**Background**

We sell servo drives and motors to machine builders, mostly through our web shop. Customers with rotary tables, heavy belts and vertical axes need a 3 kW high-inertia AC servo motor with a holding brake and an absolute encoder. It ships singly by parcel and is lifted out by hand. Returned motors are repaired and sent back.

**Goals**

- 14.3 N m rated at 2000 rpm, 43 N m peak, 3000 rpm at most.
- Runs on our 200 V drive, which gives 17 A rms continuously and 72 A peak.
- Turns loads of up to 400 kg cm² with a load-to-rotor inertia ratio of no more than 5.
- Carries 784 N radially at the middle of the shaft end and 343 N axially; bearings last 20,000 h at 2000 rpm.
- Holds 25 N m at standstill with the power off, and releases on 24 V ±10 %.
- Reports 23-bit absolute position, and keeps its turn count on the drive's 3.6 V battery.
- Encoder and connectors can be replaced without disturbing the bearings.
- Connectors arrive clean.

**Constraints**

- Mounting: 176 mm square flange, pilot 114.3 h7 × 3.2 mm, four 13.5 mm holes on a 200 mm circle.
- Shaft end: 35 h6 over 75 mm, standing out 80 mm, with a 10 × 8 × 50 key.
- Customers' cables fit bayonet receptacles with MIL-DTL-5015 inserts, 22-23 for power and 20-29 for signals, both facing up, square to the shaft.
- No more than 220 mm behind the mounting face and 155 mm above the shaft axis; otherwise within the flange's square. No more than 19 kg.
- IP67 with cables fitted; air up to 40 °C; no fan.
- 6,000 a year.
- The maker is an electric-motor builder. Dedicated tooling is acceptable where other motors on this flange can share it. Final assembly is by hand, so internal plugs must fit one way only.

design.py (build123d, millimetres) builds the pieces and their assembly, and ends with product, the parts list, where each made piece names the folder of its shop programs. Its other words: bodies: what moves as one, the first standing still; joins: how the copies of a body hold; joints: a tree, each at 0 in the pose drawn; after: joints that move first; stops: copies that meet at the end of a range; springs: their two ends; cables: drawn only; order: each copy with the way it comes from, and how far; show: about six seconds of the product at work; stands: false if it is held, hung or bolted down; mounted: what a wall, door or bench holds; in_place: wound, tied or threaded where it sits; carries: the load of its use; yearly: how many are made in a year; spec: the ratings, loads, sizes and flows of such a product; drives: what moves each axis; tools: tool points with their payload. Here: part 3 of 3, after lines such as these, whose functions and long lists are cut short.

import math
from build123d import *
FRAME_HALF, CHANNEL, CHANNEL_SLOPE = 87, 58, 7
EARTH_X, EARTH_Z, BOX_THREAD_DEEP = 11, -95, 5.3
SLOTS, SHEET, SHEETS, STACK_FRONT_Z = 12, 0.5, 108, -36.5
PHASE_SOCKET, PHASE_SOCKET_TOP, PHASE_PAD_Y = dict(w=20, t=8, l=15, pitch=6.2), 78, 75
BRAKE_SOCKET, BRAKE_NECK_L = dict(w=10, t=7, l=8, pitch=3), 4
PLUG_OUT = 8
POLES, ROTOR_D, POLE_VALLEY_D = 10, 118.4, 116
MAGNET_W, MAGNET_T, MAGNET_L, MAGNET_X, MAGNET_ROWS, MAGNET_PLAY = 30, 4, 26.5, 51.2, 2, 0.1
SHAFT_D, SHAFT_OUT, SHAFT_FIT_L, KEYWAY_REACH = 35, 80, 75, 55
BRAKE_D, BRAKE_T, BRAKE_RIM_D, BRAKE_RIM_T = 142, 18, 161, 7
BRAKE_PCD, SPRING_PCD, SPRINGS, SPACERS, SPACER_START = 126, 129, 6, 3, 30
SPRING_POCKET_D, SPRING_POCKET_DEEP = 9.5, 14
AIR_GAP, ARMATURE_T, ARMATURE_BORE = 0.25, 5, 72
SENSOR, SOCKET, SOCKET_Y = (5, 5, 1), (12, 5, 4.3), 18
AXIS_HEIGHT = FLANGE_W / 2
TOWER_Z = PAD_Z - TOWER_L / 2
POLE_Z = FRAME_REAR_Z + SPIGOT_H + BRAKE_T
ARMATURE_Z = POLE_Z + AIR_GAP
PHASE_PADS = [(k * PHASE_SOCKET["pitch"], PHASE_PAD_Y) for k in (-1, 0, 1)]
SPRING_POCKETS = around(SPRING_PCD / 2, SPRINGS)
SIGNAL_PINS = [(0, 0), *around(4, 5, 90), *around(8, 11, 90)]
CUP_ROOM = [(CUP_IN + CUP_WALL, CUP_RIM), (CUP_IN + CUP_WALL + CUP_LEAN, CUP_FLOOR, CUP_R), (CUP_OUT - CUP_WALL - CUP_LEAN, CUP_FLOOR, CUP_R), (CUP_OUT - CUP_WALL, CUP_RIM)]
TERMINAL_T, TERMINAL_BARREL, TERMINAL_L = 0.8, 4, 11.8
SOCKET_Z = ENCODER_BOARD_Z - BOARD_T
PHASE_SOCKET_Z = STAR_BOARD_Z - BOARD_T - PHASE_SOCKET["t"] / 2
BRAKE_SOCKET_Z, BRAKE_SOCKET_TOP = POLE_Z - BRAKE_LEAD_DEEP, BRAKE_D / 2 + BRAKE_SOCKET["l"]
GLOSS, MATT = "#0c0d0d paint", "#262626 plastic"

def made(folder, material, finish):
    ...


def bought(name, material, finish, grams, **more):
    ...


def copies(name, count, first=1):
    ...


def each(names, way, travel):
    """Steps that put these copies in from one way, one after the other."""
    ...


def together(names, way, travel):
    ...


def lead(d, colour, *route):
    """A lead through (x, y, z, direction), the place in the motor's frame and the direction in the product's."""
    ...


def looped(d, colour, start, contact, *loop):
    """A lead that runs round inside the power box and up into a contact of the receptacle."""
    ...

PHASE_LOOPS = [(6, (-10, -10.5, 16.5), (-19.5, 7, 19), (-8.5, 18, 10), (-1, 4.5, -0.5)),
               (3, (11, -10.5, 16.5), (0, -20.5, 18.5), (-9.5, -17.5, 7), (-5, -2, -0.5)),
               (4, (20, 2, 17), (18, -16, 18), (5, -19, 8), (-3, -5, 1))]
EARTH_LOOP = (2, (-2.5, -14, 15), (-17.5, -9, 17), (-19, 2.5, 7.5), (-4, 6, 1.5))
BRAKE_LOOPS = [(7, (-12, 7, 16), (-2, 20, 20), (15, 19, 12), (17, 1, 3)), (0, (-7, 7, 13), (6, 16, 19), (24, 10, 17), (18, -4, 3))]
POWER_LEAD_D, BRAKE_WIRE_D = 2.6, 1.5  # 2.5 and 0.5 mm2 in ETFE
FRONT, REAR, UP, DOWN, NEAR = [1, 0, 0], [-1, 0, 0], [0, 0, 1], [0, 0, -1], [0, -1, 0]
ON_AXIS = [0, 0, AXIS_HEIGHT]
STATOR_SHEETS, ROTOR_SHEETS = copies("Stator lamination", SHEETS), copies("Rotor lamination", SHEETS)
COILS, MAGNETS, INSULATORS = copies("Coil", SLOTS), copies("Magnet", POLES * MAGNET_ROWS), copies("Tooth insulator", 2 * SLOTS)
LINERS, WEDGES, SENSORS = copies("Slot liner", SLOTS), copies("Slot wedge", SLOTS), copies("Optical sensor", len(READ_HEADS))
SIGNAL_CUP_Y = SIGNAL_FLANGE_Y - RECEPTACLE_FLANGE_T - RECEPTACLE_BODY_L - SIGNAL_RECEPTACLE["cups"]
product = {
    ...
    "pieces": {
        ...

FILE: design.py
        "Tooth insulator": made("tooth_insulator", "PBT-GF30 V0", "black plastic"),
        "Coil": bought("enamelled copper winding wire 1.12 mm, class 200, 6.9 m", "copper", "copper", 61),  # the wire is bought, and wound on the tooth
        "Slot liner": made("slot_liner", "PET", "white plastic"),  # a class F laminate of polyester film and aramid paper
        "Slot wedge": made("slot_wedge", "PBT-GF30 V0", "black plastic"),
        "Phase socket": bought("keyed board socket, 3 ways, 6.2 mm pitch, side entry, 600 V 30 A, for 150 C", "PPS-GF40", "black plastic", 3),
        "Phase plug": bought("keyed latching plug, 3 ways, 6.2 mm pitch, 600 V 30 A, for 150 C, crimped for 2.5 mm2", "PPS-GF40", "black plastic", 3),
        "Connection board": made("connection_board", "FR4", "green plastic"),
        "Shaft": made("shaft", "steel C45", "bright steel"),
        "Rotor lamination": made("rotor_lamination", "electrical steel M400-50A", "grey steel"),
        "Magnet": bought("neodymium block magnet N42SH 30 x 26.5 x 4", "neodymium", "nickel", 24),
        "Rotor end plate": made("rotor_end_plate", "stainless steel 304", "stainless steel"),
        "Output key": bought("parallel key DIN6885 10 x 8 x 50 with M3 jacking hole", "steel C45", "bright steel", 29),
        "Core key": bought("parallel key DIN6885 A 12 x 8 x 50, steel C45", "steel C45", "bright steel", 36),
        "Hub key": bought("parallel key DIN6885 A 8 x 7 x 20, steel C45", "steel C45", "bright steel", 8),
        "Front bearing inner": bought("deep-groove ball bearing 6208-2RS C3, 40 x 80 x 18", "bearing steel", "bright steel", 110),
        "Front bearing outer": bought("deep-groove ball bearing 6208-2RS C3, 40 x 80 x 18", "bearing steel", "bright steel", 260),
        "Rear bearing inner": bought("deep-groove ball bearing 6206-2RS, 30 x 62 x 16", "bearing steel", "bright steel", 60),
        "Rear bearing outer": bought("deep-groove ball bearing 6206-2RS, 30 x 62 x 16", "bearing steel", "bright steel", 140),
        "Bearing retainer": made("bearing_retainer", "mild steel S235", "zinc steel"),
        "Retainer screw": {"bought": "ISO10642 M4x12 with locking patch"},
        "Shaft circlip": bought("shaft circlip DIN 471 40 x 1.75, groove 37.5 x 1.85", "spring steel", "blackened spring steel", 6, flexible=True),
        "Rear circlip": bought("shaft circlip DIN 471 30 x 1.5, groove 28.6 x 1.6", "spring steel", "blackened spring steel", 3, flexible=True),
        "Wave washer": bought("wave spring washer for bearing 6206, 61.6 x 52.3 x 0.7, 120 N", "spring steel", "bright steel", 5),
        "Oil seal": bought("rotary shaft seal 38 x 62 x 7, type AS, nbr", "rubber", "black rubber", 27),
        "Front O-ring": {"bought": "ORING 154x1.5"},
        "Rear O-ring": {"bought": "ORING 160x1.5"},
        "Cover O-ring": {"bought": "ORING 65x1.5"},
        "Seat O-ring": {"bought": "ORING 62x1.5"},
        "Dowel": {"bought": "ISO2338 4x10"},
        "Hub pin": {"bought": "ISO2338 2x6"},
        "Frame screw": {"bought": "ISO4762 M6x25 with locking patch", "finish": "#6a6a68 steel"},
        "Lock washer": bought("spring lock washer M6, DIN 7980, square section, 6.1 x 9.9 x 1.6", "zinc steel", "#6a6a68 steel", 0.5),
        "Plain washer": {"bought": "ISO7089 M6", "finish": "#6a6a68 steel"},
        "Brake hub": made("brake_hub", "steel C45", "blackened steel"),
        "Brake disc": made("brake_disc", "steel C45", "phosphated steel"),
        "Brake lining": made("brake_lining", "bakelite", "#6b5a3c plastic"),  # a phenolic friction compound, with a friction of 0.28 or more
        "Brake body": made("brake_body", "mild steel S235", "zinc steel"),
        "Brake cup": made("brake_cup", "PBT-GF30 V0", "black plastic"),
        "Brake coil": bought("self-bonding copper winding wire 0.45 mm, 169 m: coil 24 V 31 W", "copper", "copper", 245),  # only the wire is bought: the maker winds it on a mandrel
        "Lead sleeve": bought("silicone-glass sleeving 4 x 0.4, 9 long", "silicone", "white rubber", 0.1),
        "Brake socket": bought("keyed socket with a round neck, 2 ways, 3 mm pitch, 5 A, for 130 C", "PBT-GF30 V0", "white plastic", 0.7),
        "Brake plug": bought("keyed latching plug, 2 ways, 3 mm pitch, 5 A, for 130 C", "PBT-GF30 V0", "white plastic", 0.7),
        "Brake potting": bought("epoxy potting resin", "epoxy", "black plastic", 11),
        "Brake spring": made("brake_spring", "spring steel", "bright steel"),
        "Armature": made("armature", "mild steel S235", "phosphated steel"),
        "Brake spacer": made("brake_spacer", "stainless steel 303", "stainless steel"),
        "Fixed plate": made("fixed_plate", "mild steel S235", "phosphated steel"),
        "Fixed plate screw": {"bought": "ISO10642 M5x25 with locking patch"},
        "Brake screw": {"bought": "ISO4762 M4x20 with locking patch", "finish": "blackened steel"},
        "Bonded seal ring": bought("bonded seal M4, 4.5 x 7 x 1, nitrile", "zinc steel", "blackened steel", 0.12),
        "Bonded seal lip": bought("bonded seal M4, 4.5 x 7 x 1, nitrile", "rubber", "black rubber", 0.01),
        "Encoder hub": made("encoder_hub", "aluminium 6061-T6", "aluminium"),
        "Code disc": bought("glass code disc 38 x 12 x 1, reflective, 23 bit absolute", "glass", "chrome", 2.6),
        "Turn magnet": bought("bonded neodymium ring magnet 18 x 12 x 1, magnetised across its diameter", "neodymium", "black plastic", 0.8),
        "Hub screw": {"bought": "ISO4762 M4x12 stainless A4-70 with locking patch", "finish": "stainless steel"},  # not magnetic, so that it leads none of the brake's flux to the turn counter
        "Encoder holder": made("encoder_holder", "PBT-GF30", "black plastic"),
        "Encoder board": made("encoder_board", "FR4", "green plastic"),
        "Optical sensor": bought("reflective absolute encoder chip with its LED, QFN32 5 x 5, 2.7 to 3.6 V, for 125 C", "epoxy", "black plastic", 0.1),
        "Encoder socket": bought("keyed board socket, 7 ways, 1.25 mm pitch, side entry", "PA6", "white plastic", 0.3),
        "Encoder plug": bought("keyed latching plug, 7 ways, 1.25 mm pitch", "PBT", "white plastic", 0.2),
        "Holder screw": {"bought": "ISO7045 M3x20 with locking patch"},
        "Encoder cover": made("encoder_cover", "PBT-GF30", MATT),
        "Encoder lid": made("encoder_lid", "PBT-GF30", MATT),
        "Cover screw": {"bought": "ISO4762 M4x10 with locking patch", "finish": "#4a4a48 steel"},
        "Lid screw": {"bought": "TAPPING 2.2x9.5", "finish": "blackened steel"},
        "Signal gasket": bought("flange gasket for shell 20, NBR 50 Shore, 1 mm", "rubber NBR", "black rubber", 1),
        "Signal receptacle": bought("circular bayonet receptacle 20-29, 17 pins, square flange, 5 A, IP67", "zinc", "#303030 paint", 38),
        "Receptacle screw": {"bought": "TAPPING 2.9x9.5", "finish": "#6a6a68 steel"},
        "Lead grommet": made("lead_grommet", "rubber NBR", "black rubber"),
        "Box gasket": made("box_gasket", "rubber NBR", "black rubber"),
        "Power box": made("power_box", "PBT-GF30 V0", MATT),
        "Box screw": {"bought": "ISO4762 M3x38 with locking patch", "finish": "#4a4a48 steel"},
        "Power gasket": bought("flange gasket for shell 22, NBR 50 Shore, 1 mm", "rubber NBR", "black rubber", 1),
        "Power receptacle": bought("circular bayonet receptacle 22-23, 8 pins, square flange, 250 V 23 A, earth pin bonded to the shell, IP67", "zinc", "#303030 paint", 70),
        "Earth terminal": bought("bare crimp ring terminal M4, 1.5-2.5 mm2", "copper, tinned", "tin", 0.7),
        "Earth washer": bought("spring lock washer M4, DIN 7980, square section, 4.1 x 7 x 1.2", "zinc steel", "zinc steel", 0.2),
        "Earth screw": {"bought": "ISO7045 M4x8"},
        "Power tape": bought("kraft paper tape, 50 wide", "paper", "#dcb06a paint", 0.6),
        "Signal tape": bought("kraft paper tape, 50 wide, short length", "paper", "#dcb06a paint", 0.4),
        "Rating label": made("rating_label", "PET", "#e4e8e2 plastic"),
        "Warning label": made("warning_label", "PET", "#e8d020 plastic"),
        "Lid label": made("lid_label", "PET", "#e4e8e2 plastic"),
        "Encoder label": bought("self-adhesive polyester label 16 x 14", "PET", "#e4e8e2 plastic", 0.1),
    },
    "bodies": {
        "housing": ["Frame-1"],
        # The lined disc turns with the rotor, but floats along its spline
        "rotor": ["Shaft-1", "Output key-1", "Core key-1", "Hub key-1", *ROTOR_SHEETS, *MAGNETS, *copies("Rotor end plate", 2), "Front bearing inner-1", "Rear bearing inner-1",
                  "Shaft circlip-1", "Rear circlip-1", "Brake hub-1", "Brake disc-1", *copies("Brake lining", 2), "Hub pin-1", "Encoder hub-1", "Code disc-1", "Turn magnet-1", "Hub screw-1"],
        "armature": ["Armature-1"],
    },
    "joins": [
        *[[a, b, "glue"] for stack in (STATOR_SHEETS, ROTOR_SHEETS) for a, b in zip(stack, stack[1:])],  # bonding varnish
        *[[sheet, "Frame-1", "press"] for sheet in STATOR_SHEETS],  # shrunk in
        *[[sheet, "Shaft-1", "press"] for sheet in ROTOR_SHEETS],
        *[[name, STATOR_SHEETS[-1 if k < SLOTS else 0], "glue"] for k, name in enumerate(INSULATORS)],
        *[[name, STATOR_SHEETS[SHEETS // 2], "glue"] for name in LINERS], *[[wedge, liner, "glue"] for wedge, liner in zip(WEDGES, LINERS)],
        ["Rotor end plate-2", ROTOR_SHEETS[0], "glue"],
        *[[name, ROTOR_SHEETS[SHEETS // 4 + k // POLES * SHEETS // MAGNET_ROWS], "glue"] for k, name in enumerate(MAGNETS)],
        *[[COILS[k % SLOTS], name, "glue"] for k, name in enumerate(INSULATORS)],  # impregnating varnish
        *[[name, "Connection board-1", "glue"] for name in INSULATORS[SLOTS:]],  # the same varnish, round the pegs
        *[[name, "Connection board-1", "solder"] for name in (*COILS, "Phase socket-1")],
        *[[name, "Shaft-1", "press"] for name in (*copies("Rotor end plate", 2), "Front bearing inner-1", "Rear bearing inner-1", "Output key-1", "Core key-1", "Hub key-1", "Hub pin-1")],
        ["Front bearing outer-1", "Front flange-1", "press"],
        *[[name, "Frame-1", "press"] for name in copies("Dowel", 2)], ["Dowel-3", "Brake body-1", "press"],  # m6 in H7
        ["Oil seal-1", "Front flange-1", "press"],  # its rubber case is sold 0.3 over size
        *[[name, "Shaft-1", "snap"] for name in ("Shaft circlip-1", "Rear circlip-1")],
        ["Lead grommet-1", "Frame-1", "snap"], ["Lead sleeve-1", "Brake body-1", "glue"], ["Brake socket-1", "Brake body-1", "glue"],
        *[[name, "Brake disc-1", "glue"] for name in copies("Brake lining", 2)],
        ["Brake cup-1", "Brake body-1", "glue"], ["Brake coil-1", "Brake cup-1", "glue"], ["Brake potting-1", "Brake coil-1", "glue"], ["Brake potting-1", "Brake cup-1", "glue"],
        ["Code disc-1", "Encoder hub-1", "glue"], ["Turn magnet-1", "Code disc-1", "glue"],
        *[[name, "Encoder board-1", "solder"] for name in (*SENSORS, "Encoder socket-1")],
        *[[f"{name} plug-1", f"{name} socket-1", "press"] for name in ("Encoder", "Phase", "Brake")],  # their contacts grip, and a latch that isn't drawn locks each
        ["Power tape-1", "Power receptacle-1", "glue"], ["Signal tape-1", "Signal receptacle-1", "glue"],
        ["Rating label-1", "Frame-1", "glue"], ["Warning label-1", "Frame-1", "glue"], ["Lid label-1", "Encoder lid-1", "glue"], ["Encoder label-1", "Encoder cover-1", "glue"],
    ],
    "joints": [
        {"name": "brake", "type": "slide", "on": "housing", "moves": "armature", "at": [ARMATURE_Z, 0, AXIS_HEIGHT], "axis": REAR, "range": [0, AIR_GAP]},
        {"name": "shaft", "type": "hinge", "on": "housing", "moves": "rotor", "at": ON_AXIS, "axis": FRONT, "after": {"brake": AIR_GAP}},
    ],
    "stops": [{"joint": "brake", "at": 0, "between": ["Armature-1", "Brake lining-1"]}, {"joint": "brake", "at": AIR_GAP, "between": ["Armature-1", "Brake body-1"]}],

    "springs": [{"copy": name, "from": ["housing", [POLE_Z - SPRING_POCKET_DEEP, x, AXIS_HEIGHT + y]], "to": ["armature", [ARMATURE_Z, x, AXIS_HEIGHT + y]]}
                for name, (x, y) in zip(copies("Brake spring", SPRINGS), SPRING_POCKETS)],
    "drives": [
        {"joint": "shaft", "by": [STATOR_SHEETS[SHEETS // 2], ROTOR_SHEETS[SHEETS // 2]], "rated": 14.3, "peak": 43, "speed": 18000, "brake": True},  # at 16.1 A rms and 70 A peak; 3000 rpm
    ],
    "tools": [{"on": "Shaft-1", "at": [SHAFT_OUT / 2, 0, AXIS_HEIGHT], "payload_kg": 80}],
    # Rails. The drive stands in a cabinet of its own and holds the overload protection and the stop circuit.
    #   Three-phase 200 V, 17 A rms, 72 A peak: drive > power receptacle > three 2.5 mm2 leads > phase plug > socket on the connection board > coils.
    #   Earth: power receptacle > 2.5 mm2 lead > ring terminal on a bare spot of the frame, under a screw of its own.
    #   24 V, 1.31 A: the user's supply and brake relay > power receptacle > two 0.5 mm2 leads > brake plug > socket on the magnet body > brake coil.
    #   5 V, 0.12 A, with the 3.6 V battery, the RS-485 pair and the screen: drive > signal receptacle > seven 0.14 mm2 leads > plug > encoder board.
    "cables": [
        # The box's leads are soldered to its receptacle on the bench. Each lies in a loop, so that the box lifts 70 mm to reach the plugs and the earth screw.
        *[looped(POWER_LEAD_D, colour, (x, PHASE_SOCKET_TOP + PLUG_OUT, PHASE_SOCKET_Z, UP), *loop) for colour, (x, _), loop in zip(("red", "white", "black"), PHASE_PADS, PHASE_LOOPS)],
        looped(POWER_LEAD_D, "green", (EARTH_X - TERMINAL_L + 2, FRAME_HALF + TERMINAL_BARREL / 2, EARTH_Z, NEAR), *EARTH_LOOP),
        *[looped(BRAKE_WIRE_D, "yellow", (k * BRAKE_SOCKET["pitch"] / 2, BRAKE_SOCKET_TOP + PLUG_OUT, BRAKE_SOCKET_Z, UP), *loop) for k, loop in zip((-1, 1), BRAKE_LOOPS)],
        *[lead(BRAKE_WIRE_D, "yellow", (k, CUP_ROOM[2][0], BRAKE_SOCKET_Z, UP), (k, BRAKE_D / 2 - BRAKE_NECK_L, BRAKE_SOCKET_Z, UP)) for k in (-1, 1)],
        *[lead(1, colour, (1.25 * (k - 3), SOCKET_Y + SOCKET[1], SOCKET_Z - SOCKET[2] / 2, UP), (x, SIGNAL_CUP_Y, TOWER_Z + z, UP))
          for k, (colour, (z, x)) in enumerate(zip(("red", "black", "blue", "purple", "orange", "brown", "grey"), sorted(SIGNAL_PINS[6:], key=lambda p: p[1])[2:9]))],
    ],
    "order": [
        {"put": ["Frame-1"]},
        {"group": "stator", "steps": [
            {"put": STATOR_SHEETS[:1]}, *each(STATOR_SHEETS[1:], FRONT, 5),
            together(LINERS, REAR, 60), together(INSULATORS[:SLOTS], FRONT, 8), together(INSULATORS[SLOTS:], REAR, 8),
            {"put": COILS, "in_place": "wound"}, together(WEDGES, REAR, 72),
            {"group": "board", "steps": [{"put": ["Connection board-1"]}, together(["Phase socket-1"], REAR, 5)]},
            together(["@board"], REAR, 10)]},
        together(["@stator"], REAR, 130),  # on a keyed mandrel, into the hot frame, which stands on the same fixture by its dowel hole
        together(["Dowel-1"], FRONT, 12), together(["Dowel-2"], REAR, 12),
        {"group": "rotor", "steps": [
            {"put": ["Shaft-1"]},
            together(["Rotor end plate-1"], REAR, 138), together(["Core key-1", "Hub key-1"], UP, 15),
            {"group": "core", "steps": [{"put": ROTOR_SHEETS[:1]}, *each(ROTOR_SHEETS[1:], FRONT, 5), together(MAGNETS[:POLES], REAR, 30), together(MAGNETS[POLES:], FRONT, 30)]},
            together(["@core"], REAR, 135), together(["Rotor end plate-2"], REAR, 82),
            # The shaft stands with its collar on the anvil, and the ram bears on the rear bearing's inner ring
            together(["Brake hub-1"], REAR, 65), together(["Rear bearing inner-1", "Rear bearing outer-1"], REAR, 35), together(["Rear circlip-1"], REAR, 18),
            together(["Hub pin-1"], REAR, 12)]},
        {"group": "front end", "steps": [
            {"put": ["Front flange-1"]},
            together(["Front bearing inner-1", "Front bearing outer-1"], REAR, 28), together(["Bearing retainer-1"], REAR, 10), together(copies("Retainer screw", 4), REAR, 15),
            {"put": ["Front O-ring-1"], "from": REAR, "travel": 18},
            # A tube through the seal's seat backs the front bearing's inner ring, and the ram bears on the shaft's rear shoulder
            together(["@rotor"], REAR, 120), together(["Shaft circlip-1"], FRONT, 95), together(["Oil seal-1"], FRONT, 90)]},
        together(["@front end"], FRONT, 155),
        together(copies("Plain washer", 4), FRONT, 15), together(copies("Frame screw", 4), FRONT, 35),
        {"group": "brake", "steps": [
            {"put": ["Brake body-1"]},
            together(["Dowel-3"], REAR, 10), together(["Brake cup-1"], FRONT, 18), together(["Brake coil-1"], FRONT, 18),
            together(["Lead sleeve-1"], UP, 20), together(["Brake socket-1"], UP, 10), {"put": ["Brake potting-1"], "in_place": "poured"},
            together(copies("Brake spring", SPRINGS), FRONT, 18), together(copies("Brake spacer", SPACERS), FRONT, 5), together(["Armature-1"], FRONT, 14),
            {"group": "lined disc", "steps": [{"put": ["Brake disc-1"]}, together(["Brake lining-1"], REAR, 5), together(["Brake lining-2"], FRONT, 5)]},
            # The disc lies on a mandrel that centres it to the pilot bore while the fixed plate is screwed down
            together(["@lined disc"], FRONT, 10), together(["Fixed plate-1"], FRONT, 10), together(copies("Fixed plate screw", SPACERS), FRONT, 30)]},
        {"group": "rear end", "steps": [
            {"put": ["Rear plate-1"]},
            together(["Rear O-ring-1"], FRONT, 12), together(["Cover O-ring-1"], REAR, 8), together(["Wave washer-1"], FRONT, 24), together(["Seat O-ring-1"], FRONT, 12),
            together(["@brake"], FRONT, 12),
            *[together(list(seal), REAR, 10) for seal in zip(copies("Bonded seal ring", 4), copies("Bonded seal lip", 4))], together(copies("Brake screw", 4), REAR, 25)]},
        # The bearing guides the plate 12 mm before the disc meets the hub's chamfer; the brake is held open through the window, and the shaft turned until the teeth mesh
        together(["@rear end"], REAR, 65),
        together(copies("Plain washer", 4, 5), REAR, 10), together(copies("Lock washer", 4), REAR, 10), together(copies("Frame screw", 4, 5), REAR, 30),
        {"group": "code wheel", "steps": [{"put": ["Encoder hub-1"]}, together(["Code disc-1"], REAR, 5), together(["Turn magnet-1"], REAR, 5)]},
        together(["@code wheel"], REAR, 10), together(["Hub screw-1"], REAR, 15), together(["Encoder holder-1"], REAR, 20),
        {"group": "reader", "steps": [{"put": ["Encoder board-1"]}, together(SENSORS, FRONT, 5), together(["Encoder socket-1"], REAR, 5)]},
        together(["@reader"], REAR, 10), together(copies("Holder screw", 3), REAR, 25),
        {"group": "cover", "steps": [
            {"put": ["Encoder cover-1"]},
            together(["Signal gasket-1"], UP, 5), together(["Signal receptacle-1"], UP, 15), together(copies("Receptacle screw", 4), UP, 25)]},
        together(["@cover"], REAR, 25), together(copies("Cover screw", 4), REAR, 45),
        {"put": ["Encoder plug-1"], "path": [[0, 0, 5], [-20, 0, 0]]},
        together(["Cover O-ring-2"], REAR, 10), together(["Encoder lid-1"], REAR, 12), together(copies("Lid screw", 5), REAR, 15),
        together(["Lead grommet-1"], UP, 12), together(["Box gasket-1"], UP, 10),
        {"group": "box", "steps": [
            {"put": ["Power box-1"]},
            together(["Power gasket-1"], DOWN, 30), together(["Power receptacle-1"], DOWN, 56), together(copies("Receptacle screw", 4, 5), DOWN, 36)]},
        together(["Earth terminal-1"], UP, 10), together(["Earth washer-1"], UP, 10), together(["Earth screw-1"], UP, 12), together(["Phase plug-1", "Brake plug-1"], UP, 25),
        together(["@box"], UP, 15), together(copies("Box screw", 4), UP, 45),
        together(["Output key-1"], UP, 15),
        together(["Rating label-1", "Warning label-1", "Encoder label-1"], NEAR, 10), together(["Lid label-1"], REAR, 5),
        together(["Power tape-1", "Signal tape-1"], UP, 25),
    ],
    "show": [
        {"move": {"brake": AIR_GAP}, "seconds": 0.4},
        {"move": {"shaft": 90}, "seconds": 0.6}, {"move": {"shaft": 180}, "seconds": 0.6},
        {"move": {"shaft": 1080}, "seconds": 2.2, "steady": True},
        {"move": {"shaft": 0}, "seconds": 2},
        {"move": {"brake": 0}, "seconds": 0.4},
    ],
    "stands": False,
    "mounted": ["Front flange-1"],
    "carries": [{"on": ["Shaft-1"], "newtons": 784}],
    "spec": {
        "grams": 17200,
        "size": [278.5, 176, 227],
        "mates": [["Front flange-1", "PCD 200"]],
        "volts": 200, "watts": 3000, "ip": 67,  # the winding's; the brake has 24 V and the encoder 5 V
        "loads": [{"on": "Shaft-1", "newtons": 784, "way": DOWN, "at": [SHAFT_OUT / 2, 0, AXIS_HEIGHT]}, {"on": "Shaft-1", "newtons": 343, "way": REAR, "at": [SHAFT_OUT, 0, AXIS_HEIGHT]},
                  {"joint": "shaft", "newton_metres": 43}],
    },
}
